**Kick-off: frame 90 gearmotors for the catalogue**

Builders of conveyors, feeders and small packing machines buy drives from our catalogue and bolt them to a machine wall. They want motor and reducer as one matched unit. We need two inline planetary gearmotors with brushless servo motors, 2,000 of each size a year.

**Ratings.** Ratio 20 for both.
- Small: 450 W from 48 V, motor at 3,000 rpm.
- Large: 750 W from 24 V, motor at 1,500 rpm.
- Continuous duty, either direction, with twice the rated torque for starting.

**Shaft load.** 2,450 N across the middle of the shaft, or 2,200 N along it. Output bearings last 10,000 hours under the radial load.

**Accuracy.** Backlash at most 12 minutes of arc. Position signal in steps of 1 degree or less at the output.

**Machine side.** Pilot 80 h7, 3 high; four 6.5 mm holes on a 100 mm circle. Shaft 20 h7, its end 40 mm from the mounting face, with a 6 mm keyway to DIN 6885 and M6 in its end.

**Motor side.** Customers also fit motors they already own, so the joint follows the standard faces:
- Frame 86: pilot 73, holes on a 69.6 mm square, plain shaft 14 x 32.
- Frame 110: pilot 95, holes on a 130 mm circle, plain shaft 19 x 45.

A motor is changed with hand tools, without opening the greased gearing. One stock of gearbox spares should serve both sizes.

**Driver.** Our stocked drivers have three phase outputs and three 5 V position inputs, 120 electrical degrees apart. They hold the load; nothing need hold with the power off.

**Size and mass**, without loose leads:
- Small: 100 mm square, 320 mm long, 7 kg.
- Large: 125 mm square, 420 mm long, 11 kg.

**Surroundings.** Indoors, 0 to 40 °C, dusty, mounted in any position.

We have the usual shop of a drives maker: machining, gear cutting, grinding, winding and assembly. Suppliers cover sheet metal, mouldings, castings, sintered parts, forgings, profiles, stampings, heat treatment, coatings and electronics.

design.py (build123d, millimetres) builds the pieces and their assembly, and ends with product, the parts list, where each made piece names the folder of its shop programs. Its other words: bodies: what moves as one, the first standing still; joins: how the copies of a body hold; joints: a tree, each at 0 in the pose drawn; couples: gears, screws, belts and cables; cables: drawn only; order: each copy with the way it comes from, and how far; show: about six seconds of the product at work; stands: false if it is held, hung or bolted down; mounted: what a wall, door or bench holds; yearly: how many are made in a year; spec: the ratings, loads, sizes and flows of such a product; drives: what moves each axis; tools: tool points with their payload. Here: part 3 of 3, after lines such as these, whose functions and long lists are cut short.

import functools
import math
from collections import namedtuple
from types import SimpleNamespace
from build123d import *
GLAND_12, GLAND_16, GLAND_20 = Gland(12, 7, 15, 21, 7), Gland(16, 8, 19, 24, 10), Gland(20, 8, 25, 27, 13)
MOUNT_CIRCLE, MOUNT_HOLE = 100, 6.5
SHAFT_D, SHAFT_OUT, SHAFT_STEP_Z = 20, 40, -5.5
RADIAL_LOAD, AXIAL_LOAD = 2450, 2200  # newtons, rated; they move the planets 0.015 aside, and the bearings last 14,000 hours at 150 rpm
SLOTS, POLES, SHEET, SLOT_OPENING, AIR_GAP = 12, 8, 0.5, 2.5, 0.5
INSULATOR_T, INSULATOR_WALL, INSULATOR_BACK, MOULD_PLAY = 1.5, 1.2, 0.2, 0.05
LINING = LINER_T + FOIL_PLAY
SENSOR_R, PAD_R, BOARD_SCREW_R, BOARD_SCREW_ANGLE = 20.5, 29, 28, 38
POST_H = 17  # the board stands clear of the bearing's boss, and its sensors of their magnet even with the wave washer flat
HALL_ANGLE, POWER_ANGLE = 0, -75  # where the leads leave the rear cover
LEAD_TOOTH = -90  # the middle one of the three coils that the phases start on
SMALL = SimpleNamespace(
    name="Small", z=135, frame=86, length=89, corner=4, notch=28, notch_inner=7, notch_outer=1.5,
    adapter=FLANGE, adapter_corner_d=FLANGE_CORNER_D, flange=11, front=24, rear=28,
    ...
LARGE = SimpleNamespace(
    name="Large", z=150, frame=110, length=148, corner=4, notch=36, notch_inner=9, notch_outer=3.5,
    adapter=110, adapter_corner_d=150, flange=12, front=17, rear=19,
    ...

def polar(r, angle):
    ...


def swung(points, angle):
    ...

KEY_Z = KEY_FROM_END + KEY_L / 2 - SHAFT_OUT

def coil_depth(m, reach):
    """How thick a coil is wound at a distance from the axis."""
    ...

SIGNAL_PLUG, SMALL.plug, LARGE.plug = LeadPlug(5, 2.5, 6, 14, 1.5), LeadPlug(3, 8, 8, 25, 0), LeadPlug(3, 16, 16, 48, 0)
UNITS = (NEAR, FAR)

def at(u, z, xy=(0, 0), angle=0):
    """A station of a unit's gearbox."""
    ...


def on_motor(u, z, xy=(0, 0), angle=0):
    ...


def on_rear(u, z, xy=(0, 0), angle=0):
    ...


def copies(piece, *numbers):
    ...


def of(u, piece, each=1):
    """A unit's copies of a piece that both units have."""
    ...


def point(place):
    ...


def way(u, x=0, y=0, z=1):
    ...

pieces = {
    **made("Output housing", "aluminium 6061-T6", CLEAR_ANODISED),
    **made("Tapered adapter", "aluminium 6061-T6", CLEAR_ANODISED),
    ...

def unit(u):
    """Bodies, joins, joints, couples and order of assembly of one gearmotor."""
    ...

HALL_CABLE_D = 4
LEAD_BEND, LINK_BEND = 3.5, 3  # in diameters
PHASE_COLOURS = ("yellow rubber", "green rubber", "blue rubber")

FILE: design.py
def leads(u):
    m = u.motor
    through = lambda place, direction: ["frame", point(place), direction]
    crown = lambda reach: INSULATOR_T + coil_depth(m, reach)
    back, front, sideways = way(u), way(u, z=-1), [0, 1, 0]
    middle, apart, lift, pitch, cables = (m.tip + m.yoke) / 2, m.link + 1, LINK_BEND * m.link, 360 / SLOTS, []

    def link(reach, start, end):
        """The winding's strands, from one coil's drive end to another's, clockwise."""
        low, turn = m.stack_z - crown(m.yoke - LINING) - lift, math.degrees(1.3 * lift / reach)
        start, end = start - math.degrees(m.link / 2 / reach), end + math.degrees(m.link / 2 / reach)
        along = [through(on_motor(u, low, polar(reach, a)), way(u, *polar(1, a - 90), 0)) for a in (start - turn, (start + end) / 2, end + turn)]
        if start - end < 3 * turn:
            along = along[1:2]
        first, last = (on_motor(u, m.stack_z - crown(reach), polar(reach, a)) for a in (start, end))
        return {"d": m.link, "finish": "copper", "through": [through(first, front), *along, through(last, back)]}

    def out_of(gland, place, d, aside=0):
        """Out of a gland, and a quarter turn toward the far side."""
        radius = LEAD_BEND * d - aside
        return [through(on_rear(u, gland.high, place), back), through(on_rear(u, gland.high + radius, (place[0] + radius, place[1])), way(u, 1, 0, 0))]

    for phase, colour in enumerate(PHASE_COLOURS):
        side = phase - 1
        tooth = LEAD_TOOTH + side * pitch
        (x, y), (aside, up) = polar(m.gland_r, POWER_ANGLE), polar(0.7 * m.lead, LEAD_TOOTH + 180 - side * 120)
        bore, start = (x + aside, y + up), swung([(middle, -side * m.tooth / 2)], tooth)[0]
        cables.append({"d": m.lead, "finish": colour, "through": [
            through(on_motor(u, m.stack_z + m.stack + crown(middle), start), back), through(on_rear(u, -m.gland.length, bore), back), *out_of(m.gland, bore, m.lead, aside),
            through(u.plugs[1] * Pos(0, side * m.plug.pitch, m.plug.high / 2), sideways)]})
        cables += [link(middle + apart * side, tooth - 3 * pitch * k, tooth - 3 * pitch * (k + 1)) for k in range(SLOTS // 3 - 1)]
    star = LEAD_TOOTH + 3 * pitch
    cables += [link(middle + apart, star + pitch, star), link(middle + apart, star, star - pitch)]
    hall = polar(PAD_R, HALL_ANGLE)
    cables.append({"d": HALL_CABLE_D, "finish": "black rubber", "through": [
        through(on_rear(u, -POST_H, hall), back), *out_of(GLAND_12, hall, HALL_CABLE_D), through(u.plugs[0] * Pos(0, 0, SIGNAL_PLUG.high / 2), sideways)]})
    return cables


units = [unit(u) for u in UNITS]
product = {
    "name": "Planetary gearmotors, frame 90, ratio 20, with 450 W and 750 W brushless motors",
    "yearly": 2000,
    "pieces": pieces,
    "bodies": {"frame": [], **units[0].bodies, **units[1].bodies},
    "joins": [j for u in units for j in u.joins],
    "joints": [j for u in units for j in u.joints],
    "couples": [c for u in units for c in u.couples],
    "drives": [u.drive for u in units],
    # Each motor has its own three-phase driver, with fuse and stop contactor, in a cabinet that is left out.
    # 48 V, 12.5 A blocks (25 peak): driver - small power plug - three silicone leads of 1.5 mm2 - gland - coils of the small motor, four in series a phase, in star.
    # 24 V, 43 A blocks (86 peak, which is 70 rms): driver - large power plug - three silicone leads of 6 mm2 - gland - coils of the large motor, four in series a phase, in star.
    # 5 V, 30 mA: each driver - signal plug - five-core silicone cable (180 C) - gland - solder pads of the Hall board, whose three outputs return to the driver's Hall inputs.
    # Power plug: U yellow, V green, W blue; current into a lead makes its teeth south poles. Signal plug: +5 V, Hall U, V, W, ground; the three are high while U - V, V - W and W - U of the back EMF are positive.
    # There is no brake and no fan; both supplies are extra-low voltage and need no earth.
    "cables": [c for u in UNITS for c in leads(u)],
    "order": [step for u in units for step in u.order],
    "show": [{"move": {"near output": 360}, "seconds": 2.4}, {"move": {"far output": 180}, "seconds": 2.4}, {"move": {"near output": 0, "far output": 0}, "seconds": 2.4}],
    "stands": False,
    "mounted": copies("Output housing", 1, 2),
    # The payload is the shaft's rated radial load, hung at the key
    "tools": [{"on": of(u, "Output shaft")[0], "at": point(at(u, KEY_Z)), "payload_kg": round(RADIAL_LOAD / 9.81)} for u in UNITS],
    "spec": {
        "grams": 16000,  # an estimate: 6.2 kg for the small unit, 9.8 kg for the large one
        "volts": max(SMALL.volts, LARGE.volts),  # the higher of the two supplies
        "mates": [[of(u, "Output housing")[0], f"PCD {MOUNT_CIRCLE}"] for u in UNITS],
        "loads": [load for u in UNITS for load in (
            {"joint": f"{u.name} output", "newton_metres": units[u.k].drive["peak"]},
            {"on": of(u, "Output shaft")[0], "newtons": RADIAL_LOAD, "way": [0, 0, -1], "at": point(at(u, KEY_Z))},
            {"on": of(u, "Output shaft")[0], "newtons": AXIAL_LOAD, "way": way(u), "at": point(at(u, -SHAFT_OUT))})],
    },
}
